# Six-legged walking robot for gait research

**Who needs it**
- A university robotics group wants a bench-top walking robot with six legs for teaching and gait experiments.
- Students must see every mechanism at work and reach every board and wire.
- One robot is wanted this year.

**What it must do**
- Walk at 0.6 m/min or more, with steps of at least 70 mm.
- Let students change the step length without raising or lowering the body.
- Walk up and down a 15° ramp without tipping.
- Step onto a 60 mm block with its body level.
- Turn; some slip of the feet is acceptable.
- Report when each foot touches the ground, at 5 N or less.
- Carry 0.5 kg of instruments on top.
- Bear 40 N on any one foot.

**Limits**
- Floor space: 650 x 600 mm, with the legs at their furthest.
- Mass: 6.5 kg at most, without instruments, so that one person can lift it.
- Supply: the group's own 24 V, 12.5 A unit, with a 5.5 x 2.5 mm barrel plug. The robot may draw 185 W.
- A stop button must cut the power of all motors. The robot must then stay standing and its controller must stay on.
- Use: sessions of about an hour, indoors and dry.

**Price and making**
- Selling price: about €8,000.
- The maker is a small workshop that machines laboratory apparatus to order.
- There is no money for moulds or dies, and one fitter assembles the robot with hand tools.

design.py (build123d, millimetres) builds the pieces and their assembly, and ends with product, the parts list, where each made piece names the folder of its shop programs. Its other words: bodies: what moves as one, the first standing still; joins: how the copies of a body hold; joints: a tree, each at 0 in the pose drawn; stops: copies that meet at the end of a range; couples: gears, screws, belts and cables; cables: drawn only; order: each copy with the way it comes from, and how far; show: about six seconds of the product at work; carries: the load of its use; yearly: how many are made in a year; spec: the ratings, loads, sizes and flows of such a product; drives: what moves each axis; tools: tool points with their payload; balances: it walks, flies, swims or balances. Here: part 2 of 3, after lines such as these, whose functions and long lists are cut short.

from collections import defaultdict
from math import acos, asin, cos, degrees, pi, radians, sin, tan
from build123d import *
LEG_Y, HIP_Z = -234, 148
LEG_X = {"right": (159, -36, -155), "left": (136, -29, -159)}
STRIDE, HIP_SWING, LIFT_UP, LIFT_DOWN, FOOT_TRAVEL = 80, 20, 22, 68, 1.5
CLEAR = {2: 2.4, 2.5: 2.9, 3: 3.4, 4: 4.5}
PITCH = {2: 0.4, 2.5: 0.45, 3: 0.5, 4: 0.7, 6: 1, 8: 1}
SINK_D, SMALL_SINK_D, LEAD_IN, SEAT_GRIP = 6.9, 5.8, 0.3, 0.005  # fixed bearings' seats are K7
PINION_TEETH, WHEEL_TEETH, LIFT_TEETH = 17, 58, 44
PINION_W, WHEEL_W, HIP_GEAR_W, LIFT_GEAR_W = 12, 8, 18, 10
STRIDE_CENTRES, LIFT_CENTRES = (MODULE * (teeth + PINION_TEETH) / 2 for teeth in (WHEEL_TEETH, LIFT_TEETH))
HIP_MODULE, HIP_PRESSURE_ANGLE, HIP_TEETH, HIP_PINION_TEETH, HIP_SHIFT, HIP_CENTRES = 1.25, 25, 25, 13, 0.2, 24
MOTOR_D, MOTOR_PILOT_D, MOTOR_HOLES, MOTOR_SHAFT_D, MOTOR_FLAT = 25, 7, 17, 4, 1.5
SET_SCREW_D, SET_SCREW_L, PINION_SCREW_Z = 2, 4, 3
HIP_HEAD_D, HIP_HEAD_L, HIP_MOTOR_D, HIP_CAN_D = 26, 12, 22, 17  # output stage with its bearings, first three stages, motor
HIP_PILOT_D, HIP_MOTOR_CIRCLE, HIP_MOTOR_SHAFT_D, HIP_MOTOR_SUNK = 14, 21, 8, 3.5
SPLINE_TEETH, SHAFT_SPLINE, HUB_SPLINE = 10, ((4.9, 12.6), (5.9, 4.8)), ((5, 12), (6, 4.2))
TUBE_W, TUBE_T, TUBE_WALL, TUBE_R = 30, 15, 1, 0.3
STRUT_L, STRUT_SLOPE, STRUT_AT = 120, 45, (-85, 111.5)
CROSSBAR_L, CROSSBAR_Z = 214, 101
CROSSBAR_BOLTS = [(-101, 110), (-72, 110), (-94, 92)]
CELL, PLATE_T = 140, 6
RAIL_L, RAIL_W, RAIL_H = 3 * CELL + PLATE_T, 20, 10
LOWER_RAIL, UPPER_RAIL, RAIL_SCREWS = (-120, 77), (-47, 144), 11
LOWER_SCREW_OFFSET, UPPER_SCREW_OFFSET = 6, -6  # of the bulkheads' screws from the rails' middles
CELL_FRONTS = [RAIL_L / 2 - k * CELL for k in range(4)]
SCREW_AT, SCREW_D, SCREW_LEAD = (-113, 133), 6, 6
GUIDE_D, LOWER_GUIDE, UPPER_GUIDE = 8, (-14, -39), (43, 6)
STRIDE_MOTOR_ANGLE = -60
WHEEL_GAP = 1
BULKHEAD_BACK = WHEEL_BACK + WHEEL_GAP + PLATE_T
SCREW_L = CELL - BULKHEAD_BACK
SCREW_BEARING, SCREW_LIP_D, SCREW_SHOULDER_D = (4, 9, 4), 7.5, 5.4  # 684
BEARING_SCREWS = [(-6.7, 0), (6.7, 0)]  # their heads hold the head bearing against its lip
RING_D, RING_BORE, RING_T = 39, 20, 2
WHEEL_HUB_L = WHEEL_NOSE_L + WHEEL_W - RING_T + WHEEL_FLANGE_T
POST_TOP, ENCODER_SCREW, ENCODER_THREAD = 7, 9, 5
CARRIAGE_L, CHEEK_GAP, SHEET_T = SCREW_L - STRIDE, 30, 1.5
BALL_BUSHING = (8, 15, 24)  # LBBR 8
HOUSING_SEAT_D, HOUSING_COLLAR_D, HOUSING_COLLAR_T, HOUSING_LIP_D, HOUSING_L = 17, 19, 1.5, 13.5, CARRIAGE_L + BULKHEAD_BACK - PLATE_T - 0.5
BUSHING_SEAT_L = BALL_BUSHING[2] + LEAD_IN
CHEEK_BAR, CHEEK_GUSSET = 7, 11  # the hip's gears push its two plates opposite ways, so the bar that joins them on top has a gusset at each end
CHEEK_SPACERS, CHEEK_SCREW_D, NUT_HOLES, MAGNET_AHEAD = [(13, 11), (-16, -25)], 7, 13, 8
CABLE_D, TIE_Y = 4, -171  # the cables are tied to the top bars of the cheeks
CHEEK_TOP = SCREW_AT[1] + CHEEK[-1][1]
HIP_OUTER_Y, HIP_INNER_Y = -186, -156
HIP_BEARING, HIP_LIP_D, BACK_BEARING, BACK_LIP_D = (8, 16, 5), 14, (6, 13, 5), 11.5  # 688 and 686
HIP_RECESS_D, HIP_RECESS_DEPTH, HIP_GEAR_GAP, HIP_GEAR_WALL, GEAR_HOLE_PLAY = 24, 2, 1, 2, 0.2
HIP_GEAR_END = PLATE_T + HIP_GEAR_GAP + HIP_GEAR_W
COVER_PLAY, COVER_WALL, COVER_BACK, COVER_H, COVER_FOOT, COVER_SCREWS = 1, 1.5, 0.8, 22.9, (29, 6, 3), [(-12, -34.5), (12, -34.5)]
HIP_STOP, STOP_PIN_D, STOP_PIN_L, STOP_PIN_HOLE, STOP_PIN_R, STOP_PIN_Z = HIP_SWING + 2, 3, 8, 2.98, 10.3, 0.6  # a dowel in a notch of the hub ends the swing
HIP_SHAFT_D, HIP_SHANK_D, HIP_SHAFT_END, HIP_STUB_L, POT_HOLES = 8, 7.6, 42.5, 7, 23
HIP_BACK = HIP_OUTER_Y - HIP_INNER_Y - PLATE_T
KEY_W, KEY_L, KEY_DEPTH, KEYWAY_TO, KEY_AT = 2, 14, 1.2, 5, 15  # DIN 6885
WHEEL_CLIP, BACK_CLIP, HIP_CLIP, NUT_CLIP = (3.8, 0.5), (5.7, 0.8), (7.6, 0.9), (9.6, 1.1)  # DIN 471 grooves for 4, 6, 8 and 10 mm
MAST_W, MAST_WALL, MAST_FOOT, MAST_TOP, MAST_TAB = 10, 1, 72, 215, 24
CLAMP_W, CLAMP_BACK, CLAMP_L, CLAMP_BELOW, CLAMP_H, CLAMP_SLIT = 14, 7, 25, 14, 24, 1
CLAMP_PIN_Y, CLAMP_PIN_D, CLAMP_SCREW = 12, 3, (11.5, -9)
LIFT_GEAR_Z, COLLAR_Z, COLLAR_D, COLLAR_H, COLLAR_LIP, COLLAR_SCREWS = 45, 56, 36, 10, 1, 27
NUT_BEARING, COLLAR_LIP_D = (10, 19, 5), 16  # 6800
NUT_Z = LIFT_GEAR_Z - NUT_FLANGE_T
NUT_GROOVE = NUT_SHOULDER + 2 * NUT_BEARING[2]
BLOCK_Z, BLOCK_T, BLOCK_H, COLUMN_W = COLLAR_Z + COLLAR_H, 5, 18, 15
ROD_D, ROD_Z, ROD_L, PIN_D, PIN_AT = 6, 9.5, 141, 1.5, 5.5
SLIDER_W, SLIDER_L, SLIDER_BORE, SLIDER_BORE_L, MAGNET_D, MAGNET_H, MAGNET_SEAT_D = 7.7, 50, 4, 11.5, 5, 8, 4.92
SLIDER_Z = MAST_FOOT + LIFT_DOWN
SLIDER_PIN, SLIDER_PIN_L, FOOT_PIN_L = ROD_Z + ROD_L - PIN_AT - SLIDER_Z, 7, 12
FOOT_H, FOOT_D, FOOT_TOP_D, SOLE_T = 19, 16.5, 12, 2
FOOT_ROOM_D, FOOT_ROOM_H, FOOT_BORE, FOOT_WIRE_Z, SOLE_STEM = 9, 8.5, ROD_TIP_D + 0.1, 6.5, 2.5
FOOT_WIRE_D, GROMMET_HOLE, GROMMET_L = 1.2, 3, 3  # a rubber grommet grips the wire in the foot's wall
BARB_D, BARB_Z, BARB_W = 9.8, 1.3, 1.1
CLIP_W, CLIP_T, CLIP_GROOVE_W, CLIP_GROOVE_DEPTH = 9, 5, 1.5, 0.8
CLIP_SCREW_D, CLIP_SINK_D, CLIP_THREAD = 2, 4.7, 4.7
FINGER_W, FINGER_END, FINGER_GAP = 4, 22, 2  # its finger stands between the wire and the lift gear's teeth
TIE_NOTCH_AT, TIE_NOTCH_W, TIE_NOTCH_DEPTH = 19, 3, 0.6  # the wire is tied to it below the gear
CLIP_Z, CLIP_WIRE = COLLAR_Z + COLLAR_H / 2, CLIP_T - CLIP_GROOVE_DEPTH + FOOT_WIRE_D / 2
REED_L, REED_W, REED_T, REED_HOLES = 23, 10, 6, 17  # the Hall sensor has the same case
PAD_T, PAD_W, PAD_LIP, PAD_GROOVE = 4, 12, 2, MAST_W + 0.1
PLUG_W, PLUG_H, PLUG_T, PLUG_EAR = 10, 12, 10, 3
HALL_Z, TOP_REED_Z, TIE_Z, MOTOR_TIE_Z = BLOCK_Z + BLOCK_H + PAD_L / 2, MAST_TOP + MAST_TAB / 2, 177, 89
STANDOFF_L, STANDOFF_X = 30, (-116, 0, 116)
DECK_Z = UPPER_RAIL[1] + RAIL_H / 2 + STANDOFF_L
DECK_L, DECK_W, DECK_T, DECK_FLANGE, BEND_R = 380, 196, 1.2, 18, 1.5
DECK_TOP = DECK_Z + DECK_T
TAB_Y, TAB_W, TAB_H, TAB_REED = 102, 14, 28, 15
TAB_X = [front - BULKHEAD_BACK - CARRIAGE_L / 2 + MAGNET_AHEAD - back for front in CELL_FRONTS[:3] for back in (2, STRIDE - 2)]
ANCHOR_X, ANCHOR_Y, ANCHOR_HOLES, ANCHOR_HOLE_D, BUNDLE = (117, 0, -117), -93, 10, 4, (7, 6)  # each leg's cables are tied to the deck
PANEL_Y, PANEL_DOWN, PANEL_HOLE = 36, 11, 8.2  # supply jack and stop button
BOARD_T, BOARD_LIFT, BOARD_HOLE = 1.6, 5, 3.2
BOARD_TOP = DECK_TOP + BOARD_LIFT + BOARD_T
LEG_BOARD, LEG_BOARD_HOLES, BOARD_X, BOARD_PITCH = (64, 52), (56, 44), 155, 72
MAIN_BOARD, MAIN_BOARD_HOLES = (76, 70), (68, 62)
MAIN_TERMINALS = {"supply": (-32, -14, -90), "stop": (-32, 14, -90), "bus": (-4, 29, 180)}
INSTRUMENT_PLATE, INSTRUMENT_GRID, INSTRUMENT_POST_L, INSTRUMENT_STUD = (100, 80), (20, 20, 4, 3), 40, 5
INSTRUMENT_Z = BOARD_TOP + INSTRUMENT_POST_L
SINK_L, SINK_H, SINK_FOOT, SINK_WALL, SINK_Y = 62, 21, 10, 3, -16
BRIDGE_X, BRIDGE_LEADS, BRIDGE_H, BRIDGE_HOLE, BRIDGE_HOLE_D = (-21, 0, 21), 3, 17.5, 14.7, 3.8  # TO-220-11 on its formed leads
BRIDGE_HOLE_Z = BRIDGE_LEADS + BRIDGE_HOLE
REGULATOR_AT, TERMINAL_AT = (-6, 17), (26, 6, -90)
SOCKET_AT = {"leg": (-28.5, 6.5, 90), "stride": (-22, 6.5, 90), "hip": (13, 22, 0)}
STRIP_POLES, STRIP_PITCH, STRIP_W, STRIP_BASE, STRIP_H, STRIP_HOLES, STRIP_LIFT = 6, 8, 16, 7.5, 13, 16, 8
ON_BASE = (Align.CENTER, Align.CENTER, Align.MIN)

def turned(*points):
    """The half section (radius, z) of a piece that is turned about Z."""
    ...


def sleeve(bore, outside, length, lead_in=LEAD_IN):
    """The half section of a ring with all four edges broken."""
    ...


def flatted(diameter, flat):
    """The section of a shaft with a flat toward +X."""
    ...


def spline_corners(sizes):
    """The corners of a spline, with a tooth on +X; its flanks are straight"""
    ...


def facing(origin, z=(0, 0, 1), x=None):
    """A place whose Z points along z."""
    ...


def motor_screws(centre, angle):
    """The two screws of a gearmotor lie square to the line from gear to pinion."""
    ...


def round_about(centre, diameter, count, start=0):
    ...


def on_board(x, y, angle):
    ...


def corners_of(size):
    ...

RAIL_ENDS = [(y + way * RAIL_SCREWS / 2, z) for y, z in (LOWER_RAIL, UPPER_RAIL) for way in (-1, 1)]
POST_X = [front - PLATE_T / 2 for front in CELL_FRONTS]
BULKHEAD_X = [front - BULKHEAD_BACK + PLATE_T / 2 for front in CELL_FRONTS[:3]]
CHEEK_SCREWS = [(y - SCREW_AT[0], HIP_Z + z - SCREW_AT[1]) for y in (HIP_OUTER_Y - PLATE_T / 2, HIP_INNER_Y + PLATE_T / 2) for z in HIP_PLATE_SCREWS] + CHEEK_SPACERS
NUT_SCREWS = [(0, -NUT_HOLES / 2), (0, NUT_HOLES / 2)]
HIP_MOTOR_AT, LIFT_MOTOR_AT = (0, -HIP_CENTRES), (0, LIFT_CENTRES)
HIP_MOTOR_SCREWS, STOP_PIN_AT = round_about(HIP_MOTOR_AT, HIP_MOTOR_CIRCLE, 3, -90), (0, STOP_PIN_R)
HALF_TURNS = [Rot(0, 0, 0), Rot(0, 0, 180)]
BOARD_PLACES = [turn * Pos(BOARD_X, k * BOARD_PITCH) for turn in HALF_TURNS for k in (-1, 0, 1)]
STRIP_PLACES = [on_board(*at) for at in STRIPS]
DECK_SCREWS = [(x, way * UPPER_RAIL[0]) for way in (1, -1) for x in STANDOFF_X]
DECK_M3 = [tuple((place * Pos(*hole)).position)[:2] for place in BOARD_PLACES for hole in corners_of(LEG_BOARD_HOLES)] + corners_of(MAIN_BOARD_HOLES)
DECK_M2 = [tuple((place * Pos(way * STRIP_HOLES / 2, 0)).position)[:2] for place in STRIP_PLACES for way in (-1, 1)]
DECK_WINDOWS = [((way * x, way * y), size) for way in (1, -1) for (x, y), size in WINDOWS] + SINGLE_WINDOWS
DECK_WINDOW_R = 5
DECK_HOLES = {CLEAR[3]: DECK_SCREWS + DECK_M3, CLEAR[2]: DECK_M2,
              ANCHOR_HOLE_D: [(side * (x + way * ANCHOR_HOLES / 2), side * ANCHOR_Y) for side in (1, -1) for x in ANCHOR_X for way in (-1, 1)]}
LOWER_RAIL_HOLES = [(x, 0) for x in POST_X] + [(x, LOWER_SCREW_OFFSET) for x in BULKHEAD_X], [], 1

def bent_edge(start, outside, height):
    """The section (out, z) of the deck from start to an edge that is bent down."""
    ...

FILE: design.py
def make_deck():
    """A tray with a flange at each end, and a tapped tab for each reed sensor of the strides."""
    flat = DECK_L / 2 - DECK_T - BEND_R
    flange, tab = bent_edge(flat - 1, DECK_L / 2, DECK_FLANGE), bent_edge(DECK_W / 2 - 1, TAB_Y, TAB_H)
    with BuildPart() as part:
        Box(2 * flat, DECK_W, DECK_T, align=ON_BASE)
        for turn in HALF_TURNS:
            extrude(turn * Plane.XZ.location * flange, DECK_W / 2, both=True)
            for x in TAB_X:
                extrude(turn * facing((x, 0, 0), (-1, 0, 0), (0, -1, 0)) * tab, TAB_W / 2, both=True)
        with BuildSketch():
            for at, size in DECK_WINDOWS:
                with Locations(at):
                    RectangleRounded(*size, DECK_WINDOW_R)
            for size, places in DECK_HOLES.items():
                with Locations(*places):
                    Circle(size / 2)
        extrude(amount=DECK_T, mode=Mode.SUBTRACT)
        with Locations(*[turn * facing((x, -TAB_Y, DECK_T - TAB_REED + way * REED_HOLES / 2), (0, -1, 0)) for turn in HALF_TURNS for x in TAB_X for way in (-1, 1)]):
            Hole(2 / 2, DECK_T)
        with Locations(*[facing((-DECK_L / 2, way * PANEL_Y, DECK_T - PANEL_DOWN), (-1, 0, 0)) for way in (-1, 1)]):
            Hole(PANEL_HOLE / 2, DECK_T)
    return part.part


SINK_FOOT_HOLES = [(way * LEG_BOARD_HOLES[0] / 2, -LEG_BOARD_HOLES[1] / 2 - SINK_Y) for way in (-1, 1)]


def make_heat_sink():
    """An angle; the three H-bridges lie on its face y = 0."""
    with BuildPart() as part:
        with BuildSketch(Plane.YZ):
            Rectangle(SINK_WALL, SINK_H, align=(Align.MAX, Align.MIN))
            Rectangle(SINK_FOOT, SINK_WALL, align=(Align.MAX, Align.MIN))
        extrude(amount=SINK_L / 2, both=True)
        with Locations(*SINK_FOOT_HOLES):
            Hole(CLEAR[3] / 2)
        with Locations(*[facing((x, 0, BRIDGE_HOLE_Z), (0, 1, 0)) for x in BRIDGE_X]):
            Hole(3 / 2)
    return part.part


def board(size, holes):
    with BuildPart() as part:
        with BuildSketch():
            Rectangle(*size)
            with GridLocations(*holes, 2, 2):
                Circle(BOARD_HOLE / 2, mode=Mode.SUBTRACT)
        extrude(amount=BOARD_T)
    return part.part


def make_leg_board():
    return board(LEG_BOARD, LEG_BOARD_HOLES)


def make_main_board():
    return board(MAIN_BOARD, MAIN_BOARD_HOLES)


def make_instrument_plate():
    """Its grid of holes takes the instruments' M3 screws, or ties."""
    with BuildPart() as part:
        with BuildSketch():
            RectangleRounded(*INSTRUMENT_PLATE, DECK_WINDOW_R)
            with Locations(*corners_of(MAIN_BOARD_HOLES)):
                Circle(CLEAR[3] / 2, mode=Mode.SUBTRACT)
            with GridLocations(*INSTRUMENT_GRID):
                Circle(CLEAR[3] / 2, mode=Mode.SUBTRACT)
        extrude(amount=SHEET_T)
    return part.part


# ---------------------------------------------------------------- bought parts

HEADS = {"ISO7380": {2.5: (4.7, 1.5), 3: (5.7, 1.65), 4: (7.6, 2.2)}, "ISO7380-2": {3: (6.9, 1.65)}, "ISO7045": {2: (4, 1.6), 3: (5.6, 2.4)},
         "ISO10642": {2: (4.48, 1.24), 2.5: (5.6, 1.55), 3: (6.72, 1.86)}}
KEYS = {2: 1.3, 2.5: 1.5, 3: 2, 4: 2.5}


def make_screw(standard, size, length):
    (head, high), r, tip = HEADS[standard][size], size / 2, 0.12 * size
    shank = [(0, -length), (r - tip, -length), (r, tip - length)]
    with BuildPart() as part:
        if standard == "ISO10642":
            revolve(turned(*shank, (r, -high), (head / 2, 0), (0, 0)), Axis.Z)
        else:
            rim, crown = (0.45, 0.29) if standard == "ISO7045" else (0.15, 0.22)
            with BuildSketch(Plane.XZ):
                with BuildLine():
                    Polyline((crown * head, high), (0, high), *shank, (r, 0), (head / 2, 0), (head / 2, rim * high))
                    RadiusArc((crown * head, high), (head / 2, rim * high), 0.55 * head)
                make_face()
            revolve(axis=Axis.Z)
        with BuildSketch(Plane.XY.offset(0 if standard == "ISO10642" else high)):
            if standard == "ISO7045":
                Rectangle(0.5 * head, 0.12 * head)
                Rectangle(0.12 * head, 0.5 * head)
            else:
                RegularPolygon(KEYS[size] / 2, 6, major_radius=False)
        extrude(amount=-0.6 * high, mode=Mode.SUBTRACT)
    return part.part


def make_set_screw(size, key):
    r, tip = size / 2, size / 8
    with BuildPart() as part:
        revolve(turned((0, -SET_SCREW_L), (r - tip, -SET_SCREW_L), (r, tip - SET_SCREW_L), (r, 0), (0, 0)), Axis.Z)
        with BuildSketch():
            RegularPolygon(key / 2, 6, major_radius=False)
        extrude(amount=-1.5, mode=Mode.SUBTRACT)
    return part.part


def make_crossbar_bolt():
    with BuildPart() as part:
        revolve(turned((0, -40), (1.55, -40), (2, -39.5), (2, 0), (0, 0)), Axis.Z)
        with BuildSketch():
            RegularPolygon(7 / 2, 6, major_radius=False)
        extrude(amount=2.8)
    return part.part


def make_nut(size, flats, high):
    with BuildPart() as part:
        with BuildSketch():
            RegularPolygon(flats / 2, 6, major_radius=False)
            Circle(size / 2, mode=Mode.SUBTRACT)
        extrude(amount=high)
    return part.part


def make_pin(diameter, length):
    with BuildPart() as part:
        Cylinder(diameter / 2, length, align=ON_BASE)
        chamfer(part.edges().filter_by(GeomType.CIRCLE), min(diameter / 10, 0.5))
    return part.part


def make_spring_pin(diameter, length):
    """ISO 8752, as it sits in its hole."""
    with BuildPart() as part:
        add(make_pin(diameter + 0.04, length))
        with BuildSketch():
            Circle(0.3 * diameter)
            Rectangle(diameter, diameter / 10, rotation=45, align=(Align.MIN, Align.CENTER))
        extrude(amount=length, mode=Mode.SUBTRACT)
    return part.part


def make_guide_rod(bore, length):
    with BuildPart() as part:
        revolve(sleeve(bore, GUIDE_D - 0.03, length, 0.4), Axis.Z)
    return part.part


def make_ball_bushing():
    with BuildPart() as part:
        revolve(sleeve(*BALL_BUSHING), Axis.Z)
    return part.part


def make_ring(bore, outside, length):
    with BuildPart() as part:
        Cylinder(outside / 2, length, align=ON_BASE)
        Hole(bore / 2)
    return part.part


def make_bearing_ring(bearing, inner):
    bore, outside, width = bearing
    between = bore + 0.32 * (outside - bore)
    return make_ring(bore, between, width) if inner else make_ring(between + 0.1, outside, width)


def make_circlip(groove, outside):
    lug = (outside - groove[0]) / 2
    with BuildPart() as part:
        with BuildSketch():
            Circle(outside / 2)
            with Locations((-outside / 2, 0.5 + lug), (-outside / 2, -0.5 - lug)):
                Circle(lug)
            Circle(groove[0] / 2, mode=Mode.SUBTRACT)
            Rectangle(outside, 1.2, align=(Align.MAX, Align.CENTER), mode=Mode.SUBTRACT)
        extrude(amount=groove[1] - 0.1)
    return part.part


def make_key():
    with BuildPart() as part:
        with BuildSketch():
            SlotOverall(KEY_L, KEY_W)
        extrude(amount=KEY_W)
    return part.part


# Lengths of gearbox, can, encoder cap and shaft
MOTORS = {"Stride": (17, 31, 0, 12), "Hip": (39, 27, 3, 21.4), "Lift": (15, 18, 4, 25)}
MOTOR_FLAT_AT = 4
PINION_AT = {"Stride": PLATE_T + 0.5, "Hip": PLATE_T + HIP_GEAR_GAP - HIP_MOTOR_SUNK, "Lift": BLOCK_Z + BLOCK_T - COLLAR_Z + 0.5}


def make_motor(kind):
    """A 25GA gearmotor below its face z = 0."""
    box, can, cap = MOTORS[kind][:3]
    r, end = MOTOR_D / 2, -box - can - cap
    tail = [(r - 1.5, -box - can), (r - 1.5, -box - can - 0.8), (r - 0.3, -box - can - 0.8)] if cap else []
    with BuildPart() as part:
        revolve(turned((0, -5), (2.05, -5), (2.05, 2.5), (MOTOR_PILOT_D / 2 - 0.02, 2.5), (MOTOR_PILOT_D / 2 - 0.02, 0), (r - 0.4, 0), (r, -0.4), (r, -box), (r - 1.2, -box), (r - 1.2, -box - 1),
                       (r - 0.3, -box - 1), *([(r - 0.3, -box - can)] if cap else []), *tail, (r - 0.3, end + 0.8), (r - 1.1, end), (3.2, end), (3.2, end - 1), (0, end - 1)), Axis.Z)
        with GridLocations(0, MOTOR_HOLES, 1, 2):
            Hole(3 / 2, 6.5)
    return part.part


def make_motor_shaft(kind):
    with BuildPart() as part:
        with Locations((0, 0, -5)):
            Cylinder(MOTOR_SHAFT_D / 2, MOTOR_FLAT_AT + 5, align=ON_BASE)
        extrude(flatted(MOTOR_SHAFT_D, MOTOR_FLAT), MOTORS[kind][3])
    return part.part


HIP_MOTOR_THREAD, HIP_FACE_SCREWS, HIP_SHAFT_THREAD = 5, round_about((0, 0), HIP_MOTOR_CIRCLE, 3), 8


def make_hip_motor():
    """A planetary gearmotor below its face z = 0."""
    box, can, cap = MOTORS["Hip"][:3]
    head, r, body, pilot, bore, end = HIP_HEAD_D / 2, HIP_MOTOR_D / 2, HIP_CAN_D / 2, HIP_PILOT_D / 2 - 0.02, HIP_MOTOR_SHAFT_D / 2 + 0.05, -box - can - cap
    with BuildPart() as part:
        revolve(turned((0, -HIP_HEAD_L), (bore, -HIP_HEAD_L), (bore, 2), (pilot - LEAD_IN, 2), (pilot, 2 - LEAD_IN), (pilot, 0), (head - LEAD_IN, 0), (head, -LEAD_IN),
                       (head, 0.5 - HIP_HEAD_L), (head - 0.5, -HIP_HEAD_L), (r, -HIP_HEAD_L), (r, 0.5 - box), (r - 0.5, -box), (body, -box),
                       (body, -box - can), (body - 0.5, -box - can), (body - 0.5, end + 0.5), (body - 1, end), (0, end)), Axis.Z)
        with Locations(*HIP_FACE_SCREWS):
            Hole(2.5 / 2, HIP_MOTOR_THREAD)
    return part.part


def make_hip_motor_shaft():
    """The pinion stands on the journal's shoulder."""
    with BuildPart() as part:
        with Locations((0, 0, -HIP_HEAD_L)):
            Cylinder(HIP_MOTOR_SHAFT_D / 2, HIP_HEAD_L + PINION_AT["Hip"], align=ON_BASE)
        with BuildSketch():
            Polygon(*spline_corners(SHAFT_SPLINE), align=None)
        extrude(amount=MOTORS["Hip"][3])
        with Locations((0, 0, MOTORS["Hip"][3])):
            Hole(3 / 2, HIP_SHAFT_THREAD)
    return part.part


def make_lead_screw():
    """Tr6 with turned ends; z = 0 is the shoulder at its head bearing."""
    r, journal, shoulder, seat_z = SCREW_D / 2, SCREW_BEARING[0] / 2, SCREW_SHOULDER_D / 2, SCREW_BEARING[2]
    with BuildPart() as part:
        revolve(turned((0, seat_z), (journal, seat_z), (journal, 0), (shoulder, 0), (r, -0.6), (r, 0.6 - SCREW_L), (shoulder, -SCREW_L), (journal, -SCREW_L),
                       (journal, -SCREW_L - 4), (journal - LEAD_IN, -SCREW_L - 4 - LEAD_IN), (0, -SCREW_L - 4 - LEAD_IN)), Axis.Z)
        extrude(flatted(MOTOR_SHAFT_D, MOTOR_FLAT), PLATE_T + WHEEL_GAP + WHEEL_W)
        with BuildSketch(Plane.XY.offset(seat_z + WHEEL_HUB_L)):
            Circle(r)
            Circle(WHEEL_CLIP[0] / 2, mode=Mode.SUBTRACT)
        extrude(amount=WHEEL_CLIP[1], mode=Mode.SUBTRACT)
    return part.part


def make_lead_nut():
    with BuildPart() as part:
        revolve(turned((SCREW_D / 2 + 0.03, 0), (9, 0), (9, -4), (4.5, -4), (4.5, -13), (SCREW_D / 2 + 0.03, -13)), Axis.Z)
        with Locations(*NUT_SCREWS):
            Hole(2.5 / 2)
    return part.part


def make_standoff(length, thread, stud=6):
    with BuildPart() as part:
        with BuildSketch():
            RegularPolygon(5.5 / 2, 6, major_radius=False)
        extrude(amount=length)
        Cylinder(3 / 2, stud, align=(Align.CENTER, Align.CENTER, Align.MAX))
        with Locations((0, 0, length)):
            Hole(3 / 2, thread)
    return part.part


def make_potentiometer():
    with BuildPart() as part:
        with BuildSketch():
            RectangleRounded(16, 16, 3)
        extrude(amount=9)
        with BuildSketch():
            SlotCenterToCenter(POT_HOLES, 6)
        extrude(amount=2)
        Cylinder(14.6 / 2, 2.5, align=ON_BASE, mode=Mode.SUBTRACT)
        Hole(7.1 / 2)
        with GridLocations(POT_HOLES, 0, 2, 1):
            Hole(CLEAR[2] / 2)
    return part.part


def make_potentiometer_rotor():
    with BuildPart() as part:
        with Locations((0, 0, 2.5)):
            Cylinder(7 / 2, 6.5, align=ON_BASE)
        extrude(flatted(MOTOR_SHAFT_D, MOTOR_FLAT), 9, mode=Mode.SUBTRACT)
    return part.part


def make_encoder():
    with BuildPart() as part:
        with Locations((-3, 0)):
            Box(14, PLATE_T, 6, align=ON_BASE)
        Hole(CLEAR[2] / 2)
    return part.part


def make_reed_sensor():
    with BuildPart() as part:
        with BuildSketch():
            RectangleRounded(REED_L, REED_W, 1)
            with GridLocations(REED_HOLES, 0, 2, 1):
                Circle(CLEAR[2] / 2, mode=Mode.SUBTRACT)
        extrude(amount=REED_T)
    return part.part


def make_leg_plug():
    with BuildPart() as part:
        with BuildSketch():
            SlotCenterToCenter(REED_HOLES, 5)
            with GridLocations(REED_HOLES, 0, 2, 1):
                Circle(CLEAR[2] / 2, mode=Mode.SUBTRACT)
        extrude(amount=PLUG_EAR)
        Box(PLUG_H - 2, PLUG_W - 2, PLUG_EAR + 1, align=ON_BASE)
        with Locations((0, 0, PLUG_EAR + 1)):
            Box(PLUG_H, PLUG_W, PLUG_T - PLUG_EAR - 1, align=ON_BASE)
    return part.part


def make_sole():
    r, stem, barb = FOOT_D / 2, FOOT_ROOM_D / 2 + 0.15, SOLE_T + BARB_Z
    with BuildPart() as part:
        revolve(turned((0, 0), (r - 1, 0), (r, 1), (r, SOLE_T), (stem, SOLE_T), (stem, barb), (BARB_D / 2, barb), (stem - LEAD_IN, SOLE_T + SOLE_STEM), (0, SOLE_T + SOLE_STEM)), Axis.Z)
    return part.part


def make_grommet():
    """Its barb lies behind the wall z = 0, and its bore closes on the wire."""
    bore, shank = FOOT_WIRE_D / 2, GROMMET_HOLE / 2 + 0.1
    with BuildPart() as part:
        revolve(turned((bore, -0.9), (shank - 0.2, -0.9), (shank + 0.3, -0.4), (shank, -0.4), (shank, GROMMET_L + 0.2), (shank + 0.5, GROMMET_L + 0.2), (bore + 0.5, GROMMET_L + 2), (bore, GROMMET_L + 2)), Axis.Z)
    return part.part


def make_foot_switch():
    with BuildPart() as part:
        Box(6, 6, 3.5, align=ON_BASE)
        with Locations((0, 0, 3.5)):
            Hole(3.1 / 2, 2)  # the plunger has 1 mm of travel left when the foot's pin bears
    return part.part


def make_foot_button():
    with BuildPart() as part:
        with Locations((0, 0, 1.7)):
            Cylinder(3 / 2, ROD_Z - SOLE_T - SOLE_STEM - 1.7, align=ON_BASE)
    return part.part


def make_cable_tie(width, length, band=2.5):
    """Drawn tight round width x length, with its head toward +y."""
    with BuildPart() as part:
        with BuildSketch():
            RectangleRounded(width + 2, length + 2, 1.5)
            Rectangle(width, length, mode=Mode.SUBTRACT)
        extrude(amount=band / 2, both=True)
        with Locations((width / 2 - 2, length / 2 + 2.5)):
            Box(4.5, 4, band + 1.5)
    return part.part


def make_motor_tie(band=2.5):
    """Drawn tight round the sensor pad and the lift motor's can."""
    can, back = MOTOR_D / 2 - 0.3, -MAST_W / 2 - PAD_T
    reach = Vector(-PAD_W / 2, LIFT_CENTRES - back)
    side = reach.normalized().rotate(Axis.Z, -degrees(asin(can / reach.length))) * (reach.length ** 2 - can ** 2) ** 0.5
    x, y = PAD_W / 2 + side.X, back + side.Y
    with BuildPart() as part:
        with BuildSketch():
            with BuildLine():
                Polyline((-x, y), (-PAD_W / 2, back), (PAD_W / 2, back), (x, y))
                ThreePointArc((x, y), (0, LIFT_CENTRES + can), (-x, y))
            inside = make_face()
            offset(amount=1)
            add(inside, mode=Mode.SUBTRACT)
        extrude(amount=band / 2, both=True)
        with Locations((can + 2.5, LIFT_CENTRES)):
            Box(4, 4.5, band + 1.5)
    return part.part


def make_bridge():
    """TO-220-11, standing on the board with its back on y = 0."""
    with BuildPart() as part:
        with Locations((0, 0, BRIDGE_LEADS)):
            Box(20, 1.6, BRIDGE_H, align=(Align.CENTER, Align.MIN, Align.MIN))
            Box(20, 4.5, 10.7, align=(Align.CENTER, Align.MIN, Align.MIN))
        with BuildSketch(Plane.YZ):
            Polygon((4.2, 0), (4.8, 0), (4.8, 2.6), (9.3, 1.6), (9.3, 0), (9.9, 0), (9.9, 2.1), (4.2, 3.4), align=None)
        extrude(amount=9, both=True)
        with Locations(facing((0, 0, BRIDGE_HOLE_Z), (0, 1, 0))):
            Hole(BRIDGE_HOLE_D / 2)
    return part.part


def make_regulator():
    """TO-220, standing on the board with its back on y = 0."""
    with BuildPart() as part:
        with Locations((0, 0, 6)):
            Box(10, 4.4, 9, align=(Align.CENTER, Align.MAX, Align.MIN))
            Box(10, 1.3, 15.5, align=(Align.CENTER, Align.MAX, Align.MIN))
        with Locations(*[(k * 2.54, -3.15) for k in (-1, 0, 1)]):
            Box(0.8, 0.5, 6, align=ON_BASE)
        with Locations(facing((0, 0, 18.5), (0, 1, 0))):
            Hole(CLEAR[3] / 2)
    return part.part


def make_cooler():
    """A black finned channel for a TO-220."""
    with BuildPart() as part:
        with BuildSketch(Plane.XY.offset(6)):
            Rectangle(13, 3.5, align=(Align.CENTER, Align.MIN))
            with GridLocations(12, 0, 2, 1):
                Rectangle(1, 9)
        extrude(amount=23)
        with Locations(facing((0, 0, 18.5), (0, 1, 0))):
            Hole(3 / 2)
    return part.part


def make_socket(ways):
    """A JST PH header with its plug."""
    with BuildPart() as part:
        Box(2 * ways + 1.9, 4.5, 6, align=ON_BASE)
        Box(2 * ways + 0.4, 3.4, 8, align=ON_BASE)
    return part.part


def make_terminal(ways, sizes):
    """A screw terminal block for a board; the wires enter from -y."""
    pitch, depth, high, wire = sizes
    poles = [(k - (ways - 1) / 2) * pitch for k in range(ways)]
    with BuildPart() as part:
        Box(ways * pitch, depth, high, align=ON_BASE)
        with Locations(*[place for x in poles for place in (Pos(x, 0, high), facing((x, -depth / 2, wire), (0, -1, 0)))]):
            Hole(0.36 * pitch, 2)
    return part.part


def make_terminal_strip():
    with BuildPart() as part:
        Box(STRIP_POLES * STRIP_PITCH - 2, STRIP_W - 6, STRIP_BASE, align=ON_BASE)
        with GridLocations(STRIP_PITCH, 0, STRIP_POLES, 1):
            Box(STRIP_PITCH - 2, STRIP_W, STRIP_BASE, align=ON_BASE)
        with GridLocations(STRIP_PITCH, 9, STRIP_POLES, 2):
            Cylinder(2.8, STRIP_H, align=ON_BASE)
        with BuildSketch(Plane.XY.offset(STRIP_H)):
            with GridLocations(STRIP_PITCH, 9, STRIP_POLES, 2):
                Circle(1.7)
        extrude(amount=-3, mode=Mode.SUBTRACT)
        with BuildSketch(Plane.XZ):
            with Locations(*[((k - (STRIP_POLES - 1) / 2) * STRIP_PITCH, 3.5) for k in range(STRIP_POLES)]):
                Circle(1.6)
        extrude(amount=STRIP_W, both=True, mode=Mode.SUBTRACT)
        with GridLocations(STRIP_HOLES, 0, 2, 1):
            Hole(CLEAR[2] / 2)
    return part.part


def make_jack():
    with BuildPart() as part:
        revolve(turned((0, -13), (3.25, -13), (3.25, -8), (4, -8), (4, 0), (5, 0), (5, 2), (2.8, 2), (2.8, -7), (1.25, -7), (1.25, 0), (0, 0)), Axis.Z)
    return part.part


def make_stop_button():
    with BuildPart() as part:
        revolve(turned((0, -16), (3.25, -16), (3.25, -8), (4, -8), (4, 0), (5.5, 0), (5.5, 2), (3, 2), (3, 5), (8, 5), (8, 7), (5, 9), (0, 9)), Axis.Z)
    return part.part


# ---------------------------------------------------------------- putting it together

places, bodies = defaultdict(list), defaultdict(list, frame=[])
order, joins, joints, couples, stops, drives, cables = [], [], [], [], [], [], []
X, Y, Z = (1, 0, 0), (0, 1, 0), (0, 0, 1)
NX, NY, NZ = (-1, 0, 0), (0, -1, 0), (0, 0, -1)


def point(frame, at=(0, 0, 0)):
    return [round(size, 3) for size in (frame * Pos(*at)).position]


def heading(frame, way=Z):
    return [round(size, 5) for size in (frame * Pos(*way)).position - frame.position]


def copy_of(piece, at, body):
    places[piece].append(at)
    bodies[body].append(f"{piece}-{len(places[piece])}")
    return bodies[body][-1]


def put(steps, piece, at, body="frame", way=Z, travel=30):
    """Places a copy, which comes from the way given in its own axes."""
    name = copy_of(piece, at, body)
    steps.append({"put": [name], "from": heading(at, way), "travel": travel} if steps else {"put": [name]})
    return name


def put_each(steps, piece, ats, body="frame", travel=20):
    """Places several copies that come down their own Z in one step."""
    names = [copy_of(piece, at, body) for at in ats]
    steps.append({"put": names, "from": heading(ats[0]), "travel": travel})
    return names


def put_unit(steps, fixed, moving, at, way=Z, travel=30):
    """Places a bought unit: its fixed and its moving part, each as (piece, body) or (piece, body, own place)."""
    names = [copy_of(part[0], part[2] if len(part) > 2 else at, part[1]) for part in (fixed, moving)]
    steps.append({"put": names, "from": heading(at, way), "travel": travel})
    return names


def put_group(steps, name, inner, way, travel):
    steps += [{"group": name, "steps": inner}, {"put": [f"@{name}"], "from": way, "travel": travel} if steps else {"put": [f"@{name}"]}]


def put_bearing(steps, size, at, housing, outer_body, inner_body, way=Z):
    """Without a housing, the outer ring floats in its bore."""
    outer, inner = put_unit(steps, (f"Bearing {size} outer ring", outer_body), (f"Bearing {size} inner ring", inner_body), at, way, 15)
    if housing:
        joins.append([outer, housing, "press"])
    return inner


def put_motor(steps, kind, face, plate, body, rotor):
    """A gearmotor on its plate, with its two countersunk screws; +X of its face points away from the gear."""
    unit = put_unit(steps, (f"{kind} motor", body), (f"{kind} motor shaft", rotor), face, NZ, 35)
    put_each(steps, "Motor screw", [face * Pos(*at, plate - 0.09) for at in motor_screws((0, 0), 0)], body)
    return unit


def put_pinion(steps, kind, face, unit, body, rotor, gear, gear_joint, teeth):
    at = face * Pos(0, 0, PINION_AT[kind])
    if kind == "Hip":
        pinion, pinion_teeth = put(steps, "Hip pinion", at, rotor), HIP_PINION_TEETH
        put(steps, "Hip pinion screw", at * Pos(0, 0, HIP_GEAR_W), rotor, travel=10)
    else:
        pinion, pinion_teeth = put(steps, "Pinion", at, rotor), PINION_TEETH
        put(steps, "Pinion screw", at * facing((MOTOR_FLAT + SET_SCREW_L, 0, PINION_SCREW_Z), X), rotor, travel=10)
        joins.append([pinion, unit[1], "press"])
    add_joint(rotor, "hinge", body, face)
    couples.append({"follows": rotor, "drive": gear_joint, "ratio": -teeth / pinion_teeth, "between": [pinion, gear]})


def add_joint(name, kind, on, at, **more):
    """A joint along Z of at, named after the body that it moves."""
    joints.append({"name": name, "type": kind, "on": on, "moves": name, "at": point(at), "axis": heading(at), **more})


def put_reed(steps, at, body, wall=None):
    """Its screws go into a tapped wall, or into nuts behind the wall that is given."""
    put(steps, "Reed sensor", at, body)
    put_each(steps, "Sensor screw", [at * Pos(way * REED_HOLES / 2, 0, REED_T) for way in (-1, 1)], body, 12)
    if wall:
        put_each(steps, "Sensor nut", [at * Pos(way * REED_HOLES / 2, 0, -wall) * Rot(180, 0, 0) for way in (-1, 1)], body, 12)


def put_tie(piece, at, body, on):
    tie = copy_of(piece, at, body)
    order.append({"put": [tie], "in_place": "tied"})
    joins.append([tie, on, "tie"])


def across(side, x):
    """The plane across the side frame at x, with its origin on the lead screw."""
    return side * facing((x, *SCREW_AT), X, Y)


def build_hip(n, side, x):
    steps, stride, hip, rotor = [], f"stride {n}", f"hip {n}", f"hip motor {n}"
    outer, inner = side * facing((x, HIP_OUTER_Y, HIP_Z), NY, X), side * facing((x, HIP_INNER_Y, HIP_Z), Y, NX)
    axle = outer * Rot(0, 0, -90)
    face = axle * Pos(HIP_CENTRES, 0, HIP_MOTOR_SUNK)
    plate = put(steps, "Hip outer plate", outer, stride)
    rings = [put_bearing(steps, 688, outer * Pos(0, 0, PLATE_T - HIP_BEARING[2]), plate, stride, hip)]
    stop = put(steps, "Stop pin", outer * Pos(*STOP_PIN_AT, STOP_PIN_Z), stride, travel=10)
    joins.append([stop, plate, "press"])
    motor = put_unit(steps, ("Hip motor", stride), ("Hip motor shaft", rotor), face, NZ, 35)
    put_each(steps, "Hip motor screw", [outer * Pos(*at, PLATE_T - (SMALL_SINK_D - HEADS["ISO10642"][2.5][0]) / 2) for at in HIP_MOTOR_SCREWS], stride)

    spindle, pressed = [], []
    shaft = put(spindle, "Hip shaft", axle, hip)
    put(spindle, "Hip key", axle * facing((HIP_SHAFT_D / 2 - KEY_DEPTH, 0, KEY_AT), X, Z), hip)
    hub = put(pressed, "Hip hub", axle * Pos(0, 0, PLATE_T), hip)
    gear = put(pressed, "Hip gear", axle * Pos(0, 0, PLATE_T + HIP_GEAR_GAP), hip)
    put_group(spindle, f"hip wheel {n}", pressed, heading(outer), 45)
    put(spindle, "Hip circlip", axle * Pos(0, 0, HIP_GEAR_END), hip)
    put_group(steps, f"hip spindle {n}", spindle, heading(outer), 70)
    put_pinion(steps, "Hip", face, motor, stride, rotor, gear, hip, HIP_TEETH)

    back = []
    plate = put(back, "Hip inner plate", inner, stride)
    rings.append(put_bearing(back, 686, inner * Pos(0, 0, PLATE_T - BACK_BEARING[2]), plate, stride, hip))
    put_group(steps, f"hip back {n}", back, heading(inner), 45)
    put(steps, "Back circlip", axle * Pos(0, 0, HIP_BACK - BACK_CLIP[1] + 0.1) * Rot(0, 0, 90), hip, NZ, 15)
    pot = inner * Pos(0, 0, PLATE_T)
    put_unit(steps, ("Potentiometer", stride), ("Potentiometer rotor", hip, pot * Rot(0, 0, -90)), pot, travel=15)
    put_each(steps, "Potentiometer screw", [pot * Pos(way * POT_HOLES / 2, 0, 2) for way in (-1, 1)], stride, 12)
    joins.extend([*([ring, shaft, "press"] for ring in rings), [gear, hub, "press"]])
    add_joint(hip, "hinge", stride, outer, range=[-HIP_SWING, HIP_SWING])
    stops.extend({"joint": hip, "at": way * HIP_STOP, "between": [hub, stop]} for way in (-1, 1))
    drives.append({"joint": hip, "by": motor, "rated": 3.3, "peak": 6, "speed": 30})
    return steps, shaft

def build_carriage(n, side, x, front):
    steps, stride, screw, middle = [], f"stride {n}", f"lead screw {n}", across(side, x)
    cheek_screws = lambda way: [middle * facing((*at, way * (CHEEK_GAP / 2 + SHEET_T)), (0, 0, way)) for at in CHEEK_SCREWS]
    put(steps, "Cheek", middle * Pos(0, 0, -CHEEK_GAP / 2 - SHEET_T), stride)
    hip, shaft = build_hip(n, side, x)
    put_group(steps, f"hip unit {n}", hip, heading(middle), 40)
    spacers = put_each(steps, "Cheek spacer", [middle * Pos(*at, -CHEEK_GAP / 2) for at in CHEEK_SPACERS], stride, 40)
    put_each(steps, "Cheek screw", cheek_screws(-1), stride)
    # The magnet is bonded with a pole upward, toward the reed sensors
    joins.append([put(steps, "Carriage magnet", middle * Pos(*CHEEK_SPACERS[0], MAGNET_AHEAD - 2), stride), spacers[0], "glue"])
    bush = put(steps, "Slide bush", middle * Pos(*UPPER_GUIDE), stride, travel=45)
    guide, tail = [], middle * Pos(*LOWER_GUIDE, -CARRIAGE_L / 2)
    housing = put(guide, "Bushing housing", tail, stride)
    for z, way in ((BUSHING_SEAT_L - BALL_BUSHING[2], NZ), (HOUSING_L - BUSHING_SEAT_L, Z)):
        joins.append([put(guide, "Ball bushing", tail * Pos(0, 0, z), stride, way), housing, "press"])
    put_group(steps, f"linear bearing {n}", guide, heading(middle), 45)

    lid = []
    put(lid, "Cheek", middle * Pos(0, 0, CHEEK_GAP / 2), stride)
    head = across(side, front - BULKHEAD_BACK) * Rot(0, 0, STRIDE_MOTOR_ANGLE)
    nut, spindle = put_unit(lid, ("Lead nut", stride), ("Lead screw", screw, head), middle * Pos(0, 0, CHEEK_GAP / 2), NZ, 120)
    put_each(lid, "Nut screw", [middle * Pos(*at, CHEEK_GAP / 2 + SHEET_T) for at in NUT_SCREWS], stride)
    put_group(steps, f"carriage lid {n}", lid, heading(middle), 130)
    put_each(steps, "Cheek screw", cheek_screws(1), stride)

    ahead = front - BULKHEAD_BACK - CARRIAGE_L / 2 - x
    add_joint(stride, "slide", "frame", middle * Pos(*LOWER_GUIDE), range=[ahead - STRIDE, ahead])
    add_joint(screw, "hinge", "frame", head)
    couples.append({"follows": screw, "drive": stride, "ratio": -360 / SCREW_LEAD, "between": [spindle, nut], "unit": True})
    return steps, shaft, spindle, bush, housing, ahead


def build_cell(n, side, x, front):
    """One leg's carriage on its lead screw, with the post at its tail and the drive at its head. Gives its steps and its hip shaft."""
    steps, forward, stride, screw, rotor = [], heading(side, X), f"stride {n}", f"lead screw {n}", f"stride motor {n}"
    carriage, shaft, spindle, bush, housing, ahead = build_carriage(n, side, x, front)
    put_group(steps, f"carriage {n}", carriage, forward, 20)
    rings = [put_bearing(steps, 684, across(side, front - CELL - SCREW_BEARING[2]), None, "frame", screw, NZ)]
    post = put(steps, "Post", across(side, front - CELL - PLATE_T), way=NZ)

    drive, back = [], across(side, front - BULKHEAD_BACK)
    axle = back * Rot(0, 0, STRIDE_MOTOR_ANGLE)
    face = axle * Pos(STRIDE_CENTRES, 0)
    bulkhead = put(drive, "Bulkhead", back)
    rings.append(put_bearing(drive, 684, back, bulkhead, "frame", screw, NZ))
    put_each(drive, "Bearing screw", [back * facing((*at, 0), NZ) for at in BEARING_SCREWS], travel=10)
    motor = put_motor(drive, "Stride", face, PLATE_T, "frame", rotor)
    put_group(steps, f"stride drive {n}", drive, forward, 75)

    pressed = []
    hub = put(pressed, "Wheel hub", axle * Pos(0, 0, SCREW_BEARING[2]), screw)
    wheel = put(pressed, "Stride wheel", axle * Pos(0, 0, PLATE_T + WHEEL_GAP), screw, NZ)
    ring = put(pressed, "Magnet ring", axle * Pos(0, 0, PLATE_T + WHEEL_GAP + WHEEL_W - RING_T), screw)
    put_group(steps, f"wheel {n}", pressed, forward, 30)
    put(steps, "Wheel circlip", axle * Pos(0, 0, SCREW_BEARING[2] + WHEEL_HUB_L), screw, travel=10)
    put_pinion(steps, "Stride", face, motor, "frame", rotor, wheel, screw, WHEEL_TEETH)
    joins.extend([*([inner, spindle, "press"] for inner in rings), [wheel, hub, "press"], [ring, wheel, "press"]])
    stops.extend([{"joint": stride, "at": ahead, "between": [bush, bulkhead]}, {"joint": stride, "at": ahead - STRIDE, "between": [housing, post]}])
    drives.append({"joint": stride, "by": motor, "rated": 32, "peak": 41, "speed": 50})
    return steps, shaft


def build_side(first, side, legs):
    """One side frame. Its cells are set into the lower rail's slots from the tail forward, the guide rods and a run of each carriage line them up, and only then are they screwed down."""
    steps, shafts = [], {}
    put(steps, "Lower rail", side * Pos(0, *LOWER_RAIL))
    for k in (2, 1, 0):
        cell, shafts[first + k] = build_cell(first + k, side, legs[k], CELL_FRONTS[k])
        put_group(steps, f"cell {first + k}", cell, Z, 100)
    put(steps, "Post", across(side, CELL_FRONTS[0] - PLATE_T), way=Y, travel=100)
    put(steps, "Lower guide rod", across(side, -LOWER_GUIDE_L / 2) * Pos(*LOWER_GUIDE), travel=RAIL_L + 10)
    put(steps, "Upper guide rod", across(side, -UPPER_GUIDE_L / 2) * Pos(*UPPER_GUIDE), travel=RAIL_L + 30)
    put_each(steps, "Rail screw", [side * facing((x, LOWER_RAIL[0] + y, LOWER_RAIL[1] - RAIL_H / 2), NZ) for x, y in LOWER_RAIL_HOLES[0]])
    put_each(steps, "Guide screw", [across(side, x) * Pos(*LOWER_GUIDE) * facing((-GUIDE_D / 2 - SET_SCREW_L, 0, 0), NX) for x in POST_X], travel=10)
    put(steps, "Upper rail", side * Pos(0, *UPPER_RAIL))
    put_each(steps, "Rail screw", [side * Pos(x, UPPER_RAIL[0] + UPPER_SCREW_OFFSET, UPPER_RAIL[1] + RAIL_H / 2) for x in BULKHEAD_X])
    tops = [across(side, x) * facing((ENCODER_SCREW, POST_TOP, 0), Y, X) for x in POST_X[:3]]
    put_each(steps, "Stride encoder", tops, travel=30)
    put_each(steps, "Sensor screw", [top * Pos(0, 0, 6) for top in tops])
    return steps, shafts


def build_end(end):
    """A crossbar with the head strut of one side frame and the tail strut of the other."""
    steps = []
    put(steps, "Crossbar", end * facing((RAIL_L / 2 + 1.5 * TUBE_T, 0, CROSSBAR_Z), X, Y))
    for way, piece, side in ((1, "Head strut", end), (-1, "Tail strut", end * HALF_TURNS[1])):
        bolted = []
        put(bolted, piece, side * facing((way * (RAIL_L + TUBE_T) / 2, *STRUT_AT), X, Y) * Rot(0, 0, STRUT_SLOPE))
        put_each(bolted, "Tube sleeve", [side * facing((way * (RAIL_L / 2 + TUBE_WALL), *at), (way, 0, 0)) for at in RAIL_ENDS + CROSSBAR_BOLTS])
        put_each(bolted, "Crossbar bolt", [side * facing((way * RAIL_L / 2, *at), (-way, 0, 0)) for at in CROSSBAR_BOLTS], travel=42)
        put_group(steps, f"{piece.lower()} {len(places[piece])}", bolted, heading(end, NX), 30)
    for piece, x in (("Tube sleeve", TUBE_T + TUBE_WALL), ("Crossbar nut", 2 * TUBE_T)):
        put_each(steps, piece, [end * facing((RAIL_L / 2 + x, way * y, z), X) for way in (1, -1) for y, z in CROSSBAR_BOLTS], travel=28)
    return steps


def build_leg(n, leg):
    steps, hip, lift, foot, turning, rotor = [], f"hip {n}", f"lift {n}", f"foot {n}", f"lift nut {n}", f"lift motor {n}"
    level = lambda z: leg * Pos(0, 0, z)
    collar = put(steps, "Collar", level(COLLAR_Z), hip)
    rings = [put_bearing(steps, 6800, level(COLLAR_Z + COLLAR_LIP + k * NUT_BEARING[2]), collar, hip, turning) for k in (0, 1)]
    spindle = []
    nut = put(spindle, "Lift nut", level(NUT_Z), turning)
    gear = put(spindle, "Lift gear", level(LIFT_GEAR_Z) * Rot(0, 0, 90), turning)
    put_group(steps, f"nut {n}", spindle, NZ, 30)
    put(steps, "Nut circlip", level(NUT_Z + NUT_GROOVE), turning, travel=10)

    drive, face = [], leg * facing((*LIFT_MOTOR_AT, BLOCK_Z + BLOCK_T), NZ, Y)
    block = put(drive, "Leg block", level(BLOCK_Z), hip)
    motor = put_motor(drive, "Lift", face, BLOCK_T, hip, rotor)
    put_group(steps, f"lift drive {n}", drive, Z, 30)
    put_each(steps, "Collar screw", [leg * Pos(way * COLLAR_SCREWS / 2, 0, BLOCK_Z + BLOCK_T) for way in (-1, 1)], hip)
    put_pinion(steps, "Lift", face, motor, hip, rotor, gear, turning, LIFT_TEETH)

    ram = []
    rod = put(ram, "Leg rod", level(ROD_Z), lift)
    slider = put(ram, "Slider", level(SLIDER_Z), lift)
    top_pin = put(ram, "Slider pin", leg * facing((-SLIDER_PIN_L / 2, 0, SLIDER_Z + SLIDER_PIN), X), lift, travel=10)
    magnet = put(ram, "Slider magnet", level(SLIDER_Z + SLIDER_L - MAGNET_H), lift, travel=10)
    mast = put(steps, "Mast", level(MAST_FOOT), hip, travel=45)
    low = leg * facing((0, -MAST_W / 2, HALL_Z), NY, Z)
    pad = put(steps, "Sensor pad", low, hip)
    clamp = put(steps, "Mast clamp", level(HIP_Z), hip, travel=110)
    # Rod and slider go down the bonded mast and are wound in by the gear; they come out the same way, once foot and top sensor are off
    put_group(steps, f"ram {n}", ram, Z, MAST_TOP + MAST_TAB)
    put_reed(steps, leg * facing((0, MAST_WALL - MAST_W / 2, TOP_REED_Z), Y, Z), hip, MAST_WALL)
    put(steps, "Hall sensor", low * Pos(0, 0, PAD_T), hip)
    put(steps, "Leg plug", low * Pos(0, 0, PAD_T + REED_T), hip)
    put_each(steps, "Plug screw", [low * Pos(way * REED_HOLES / 2, 0, PAD_T + REED_T + PLUG_EAR) for way in (-1, 1)], hip)

    rim = leg * facing((0, -COLLAR_D / 2, CLIP_Z), NY, X)
    put(steps, "Wire clip", rim, hip, travel=15)
    put(steps, "Clip screw", rim * Pos(0, 0, CLIP_T - CLIP_GROOVE_DEPTH - (CLIP_SINK_D - HEADS["ISO10642"][CLIP_SCREW_D][0]) / 2), hip, travel=12)

    cone = put(steps, "Foot", level(SOLE_T), foot, NZ)
    grommet = put(steps, "Grommet", leg * facing((0, -FOOT_ROOM_D / 2, SOLE_T + FOOT_WIRE_Z), NY), foot, travel=10)
    pin = put(steps, "Foot pin", leg * facing((-FOOT_PIN_L / 2, 0, ROD_Z + PIN_AT), X), lift, travel=15)
    tip = []
    sole = put(tip, "Sole", level(0), foot)
    switch, button = put_unit(tip, ("Foot switch", foot), ("Foot switch button", lift), level(SOLE_T + SOLE_STEM))
    put_group(steps, f"sole {n}", tip, NZ, 15)

    # The sole is held by its barb as well; the mast is bonded with epoxy
    joins.extend([*([ring, nut, "press"] for ring in rings), [gear, nut, "press"], [top_pin, rod, "press"], [top_pin, slider, "press"], [pin, rod, "press"],
                  [magnet, slider, "press"], [sole, cone, "press"], [grommet, cone, "press"], [switch, sole, "glue"], *([mast, piece, "glue"] for piece in (block, clamp, pad))])
    add_joint(lift, "slide", hip, level(SLIDER_Z), range=[-LIFT_DOWN, LIFT_UP])
    add_joint(turning, "hinge", hip, leg * facing((0, 0, COLLAR_Z), NZ))
    add_joint(foot, "slide", lift, level(ROD_Z + PIN_AT), range=[-FOOT_TRAVEL, 0], holds_by="load", after={lift: LIFT_UP / 2})
    couples.append({"follows": turning, "drive": lift, "ratio": 360 / PITCH[ROD_D], "between": [nut, rod]})
    stops.extend([{"joint": lift, "at": LIFT_UP, "between": [cone, nut]}, {"joint": lift, "at": -LIFT_DOWN, "between": [slider, block]},
                  *({"joint": foot, "at": end, "between": [cone, pin]} for end in (-FOOT_TRAVEL, 0))])
    drives.append({"joint": lift, "by": motor, "rated": 40, "peak": 100, "speed": 10})
    return steps, clamp


def build_leg_board(n, place):
    steps, top = [], place * Pos(0, 0, BOARD_TOP)
    card = put(steps, "Leg board", top * Pos(0, 0, -BOARD_T))
    cooled = []  # the bridges are screwed to their sink before they are soldered
    put(cooled, "Heat sink", top * Pos(0, SINK_Y))
    parts = [put(cooled, "Bridge", top * Pos(x, SINK_Y), way=Y) for x in BRIDGE_X]
    put_each(cooled, "Chip screw", [top * facing((x, SINK_Y + 1.6, BRIDGE_HOLE_Z), Y) for x in BRIDGE_X], travel=8)
    put_group(steps, f"bridges {n}", cooled, Z, 30)
    parts += [put(steps, "Hip socket" if use == "hip" else "Ten-way socket", top * on_board(*at)) for use, at in SOCKET_AT.items()]
    parts += [put(steps, "Board terminal", top * on_board(*TERMINAL_AT))]
    supply, at = [], top * Pos(*REGULATOR_AT)
    parts.append(put(supply, "Regulator", at))
    put(supply, "Cooler", at, way=Y)
    put_each(supply, "Chip screw", [at * facing((0, -1.3, 18.5), NY)], travel=10)
    put_group(steps, f"regulator {n}", supply, Z, 30)
    joins.extend([part, card, "solder"] for part in parts)
    return steps


def build_deck():
    put_each(order, "Deck standoff", [Pos(*at, DECK_Z - STANDOFF_L) for at in DECK_SCREWS])
    tray = []
    put(tray, "Deck", Pos(0, 0, DECK_Z))
    for way, piece in ((-1, "Supply jack"), (1, "Stop button")):
        panel = facing((-DECK_L / 2, way * PANEL_Y, DECK_TOP - PANEL_DOWN), NX, Y)
        put(tray, piece, panel)
        put(tray, "Panel nut", panel * Pos(0, 0, -DECK_T - 4), way=NZ, travel=15)
    for side in HALF_TURNS:
        for x in TAB_X:
            put_reed(tray, side * facing((x, -TAB_Y, DECK_TOP - TAB_REED), NY, Z), "frame")
    below = lambda holes: [facing((*at, DECK_Z), NZ, X) for at in holes]
    put_each(tray, "Board standoff", [Pos(*at, DECK_TOP) for at in DECK_M3])
    put_each(tray, "Standoff nut", below(DECK_M3), travel=8)
    put_each(tray, "Strip spacer", [Pos(*at, DECK_TOP) for at in DECK_M2])
    put_each(tray, "Terminal strip", [place * Pos(0, 0, DECK_TOP + STRIP_LIFT) for place in STRIP_PLACES])
    put_each(tray, "Strip screw", [Pos(*at, DECK_TOP + STRIP_LIFT + STRIP_BASE) for at in DECK_M2], travel=25)
    put_each(tray, "Strip nut", below(DECK_M2), travel=8)
    put_group(order, "tray", tray, Z, 40)
    put_each(order, "Cheek screw", [Pos(*at, DECK_TOP) for at in DECK_SCREWS])
    for n, place in enumerate(BOARD_PLACES, 1):
        put_group(order, f"leg board {n}", build_leg_board(n, place), Z, 20)
        put_each(order, "Sink screw", [place * Pos(x, y, BOARD_TOP + SINK_WALL) for x, y in corners_of(LEG_BOARD_HOLES) if y < 0])
        put_each(order, "Board screw", [place * Pos(x, y, BOARD_TOP) for x, y in corners_of(LEG_BOARD_HOLES) if y > 0])
    main = []
    card = put(main, "Main board", Pos(0, 0, BOARD_TOP - BOARD_T))
    for use, at in MAIN_TERMINALS.items():
        joins.append([put(main, "Bus terminal" if use == "bus" else "Two-way terminal", Pos(0, 0, BOARD_TOP) * on_board(*at)), card, "solder"])
    put_group(order, "main board", main, Z, 20)
    put_each(order, "Instrument post", [Pos(*at, BOARD_TOP) for at in corners_of(MAIN_BOARD_HOLES)])


LOWER_GUIDE_L, UPPER_GUIDE_L = RAIL_L - 0.5, RAIL_L + 2 * (TUBE_T - TUBE_WALL) - 0.5
WIRE_TIE_L = CLIP_WIRE + FOOT_WIRE_D / 2 - FINGER_GAP - TIE_NOTCH_DEPTH
WIRE_TIE_AT = FINGER_GAP + TIE_NOTCH_DEPTH + WIRE_TIE_L / 2
SIDES = list(zip((1, 4), HALF_TURNS, LEG_X.values()))
LEGS = {first + k: (side, k, x) for first, side, legs in SIDES for k, x in enumerate(legs)}

hip_shafts = {}
for first, side, legs in SIDES:
    side_steps, shafts = build_side(first, side, legs)
    hip_shafts.update(shafts)
    put_group(order, f"side {first}", side_steps, NX, 30)
    put_group(order, f"end {first}", build_end(side), heading(side, X), 30)
for end in HALF_TURNS:
    put_each(order, "Strut screw", [end * facing((RAIL_L / 2 + TUBE_T, way * y, z), X) for way in (1, -1) for y, z in RAIL_ENDS], travel=30)
build_deck()
for n, (side, k, x) in LEGS.items():
    leg, hip = side * Pos(x, LEG_Y, 0), f"hip {n}"
    leg_steps, clamp = build_leg(n, leg)
    face = side * facing((x, HIP_OUTER_Y - PLATE_T, HIP_Z), NY, X)
    put(order, "Gear cover", face, f"stride {n}", travel=40)
    put_each(order, "Potentiometer screw", [face * Pos(*at, COVER_FOOT[2]) for at in COVER_SCREWS], f"stride {n}")
    put_group(order, f"leg {n}", leg_steps, heading(side, NY), 30)
    pin = put(order, "Hip pin", leg * facing((-CLAMP_W / 2, CLAMP_PIN_Y, HIP_Z), X), hip, travel=18)
    put_each(order, "Collar screw", [leg * facing((CLAMP_W / 2, CLAMP_SCREW[0], HIP_Z + CLAMP_SCREW[1]), X)], hip)
    joins += [[pin, hip_shafts[n], "press"], [clamp, hip_shafts[n], "clamp"]]
    put_tie("Mast tie", leg * Pos(0, -CABLE_D / 2, TIE_Z), hip, f"Mast-{n}")
    put_tie("Motor tie", leg * Pos(0, 0, MOTOR_TIE_Z), hip, f"Lift motor-{n}")
    put_tie("Wire tie", leg * Pos(0, -COLLAR_D / 2 - WIRE_TIE_AT, CLIP_Z - TIE_NOTCH_AT) * Rot(0, 0, -90), hip, f"Wire clip-{n}")
    cheeks = [name for name in bodies[f"stride {n}"] if name.startswith("Cheek-")]
    for way, cheek in zip((-1, 1), cheeks):
        put_tie("Carriage tie", side * facing((x + way * (CHEEK_GAP + SHEET_T + CABLE_D) / 2, TIE_Y, CHEEK_TOP - CHEEK_BAR / 2), (0, way, 0), Z), f"stride {n}", cheek)
    put_tie("Deck tie", side * facing((ANCHOR_X[k], ANCHOR_Y, DECK_Z + (DECK_T + BUNDLE[1]) / 2), NY, NX), "frame", "Deck-1")
put(order, "Instrument plate", Pos(0, 0, INSTRUMENT_Z))
put_each(order, "Cheek screw", [Pos(*at, INSTRUMENT_Z + SHEET_T) for at in corners_of(MAIN_BOARD_HOLES)])


# ---------------------------------------------------------------- wiring

# The wires from the legs are laid alike on the deck for both sides
GREY, RED, DARK, PALE = "#8d9199 rubber", "#7d1f22 rubber", "black rubber", "#c9c9c4 rubber"
BUS = [(1.2, PALE), (1.2, GREY), (1.2, RED), (2.2, DARK), (2.2, RED)]  # SCL, SDA, logic 24 V, ground, motor 24 V
PLUG_Y = 3 - MAST_W / 2 - PAD_T - REED_T - PLUG_T
COIL_R = (8, 4.5, 4.5, 4.5, 4.5, 4.5)  # each foot's wire is coiled for the whole lift
LOOPS = [(266, 78), (288, 50), (284, 62), (262, 88), (264, 48), (275, 78)]  # how high and how far inboard each leg's loop reaches
LOOP_R, ARCH_Z, LANE_X = 32, 214, 112
LEG_BOARD_OF = (0, 1, 5)  # the board that serves each cell of the right side
STRIP_OF, BUS_CHAINS = (0, 1, 2, 5, 4, 3), ((2, 1, 0), (5, 4, 3))  # the strip that feeds each board, and the order in which the strips are linked


def on(body, frame, *corners):
    return [(body, (frame * Pos(*corner)).position) for corner in corners]


def lay(diameter, finish, corners, radius=None):
    """A cable along a chain of (body, corner); it rounds each corner with the radius, or with what the straights leave."""
    spans = [b - a for (_, a), (_, b) in zip(corners, corners[1:])]
    backs = [0] + [tan(radians(a.get_angle(b)) / 2) * (radius or 8 * diameter) for a, b in zip(spans, spans[1:])] + [0]
    through = []
    for k, span in enumerate(spans):
        share, way = span.length / (backs[k] + backs[k + 1]), span.normalized()
        ends = [(corners[k][0], corners[k][1] + way * backs[k] * min(share, 1)), (corners[k + 1][0], corners[k + 1][1] - way * backs[k + 1] * min(share, 1))]
        if share < 1 or (ends[1][1] - ends[0][1]).length < diameter or ends[0][0] != ends[1][0]:
            ends = [ends[k > 0]]
        through += [[body, [round(size, 2) for size in at], [round(size, 3) for size in way]] for body, at in ends]
    cables.append({"d": diameter, "finish": finish, "through": through})
    return through


def into_socket(board, use, along, rise):
    """The last two corners of a cable that comes down into a board's plug."""
    return on("frame", board * on_board(*SOCKET_AT[use]), (along, 0, BOARD_TOP + 8 + rise), (along, 0, BOARD_TOP + 8))


def wire_leg(n, leg):
    """From the leg's plug to its motor, encoder, end sensors and foot switch."""
    hip, cap, top = f"hip {n}", BLOCK_Z + BLOCK_T + sum(MOTORS["Lift"][:3]) - 2, HALL_Z + PLUG_H / 2
    for way, diameter, finish in ((1, 2, RED), (-1, 2.5, DARK)):
        lay(diameter, finish, on(hip, leg, (way * PLUG_W / 2, PLUG_Y, top - 2.5), (way * 19, PLUG_Y, top - 2.5), (way * 23, LIFT_CENTRES, cap), (way * (MOTOR_D / 2 - 0.3), LIFT_CENTRES, cap)), 9)
    hall = -MAST_W / 2 - PAD_T - REED_T / 2
    lay(1.2, DARK, on(hip, leg, (PLUG_W / 2, PLUG_Y, HALL_Z - 4), (12, PLUG_Y, HALL_Z - 4), (12, hall, HALL_Z - 4), (REED_W / 2, hall, HALL_Z - 4)), 6)
    lay(1.5, DARK, on(hip, leg, (-4, PLUG_Y, top), (-4, PLUG_Y, top + 16), (-10, -6, HIP_Z), (-9, -1, TIE_Z + 10), (-14, -1, TOP_REED_Z), (-REED_W / 2, -1, TOP_REED_Z)), 7)
    # The foot's wire is held below the lift gear and in the foot. The 140 mm or more between these two are coiled, and span 105 with the leg out
    wire_z, wire_y, r = SOLE_T + FOOT_WIRE_Z, -COLLAR_D / 2 - CLIP_WIRE, COIL_R[n - 1]
    count, first = 4 * round(26 / r) - 1, CLIP_Z - FINGER_END - 7
    turns = [(r * (-1) ** (k // 2), wire_y + r * (-1) ** ((k + 1) // 2), first - (first - wire_z - 2) * k / count) for k in range(1, count)]
    ends = [(-r, wire_y + r, wire_z), (0, wire_y + r + 3, wire_z), (0, -FOOT_ROOM_D / 2 + 1.5, wire_z)]
    start = [(0, PLUG_Y, top - PLUG_H), (0, wire_y, BLOCK_Z + 8), (0, wire_y, first + 3)]
    lay(FOOT_WIRE_D, DARK, on(hip, leg, *start, *turns[:count // 2]) + on(f"foot {n}", leg, *turns[count // 2:], *ends), r)
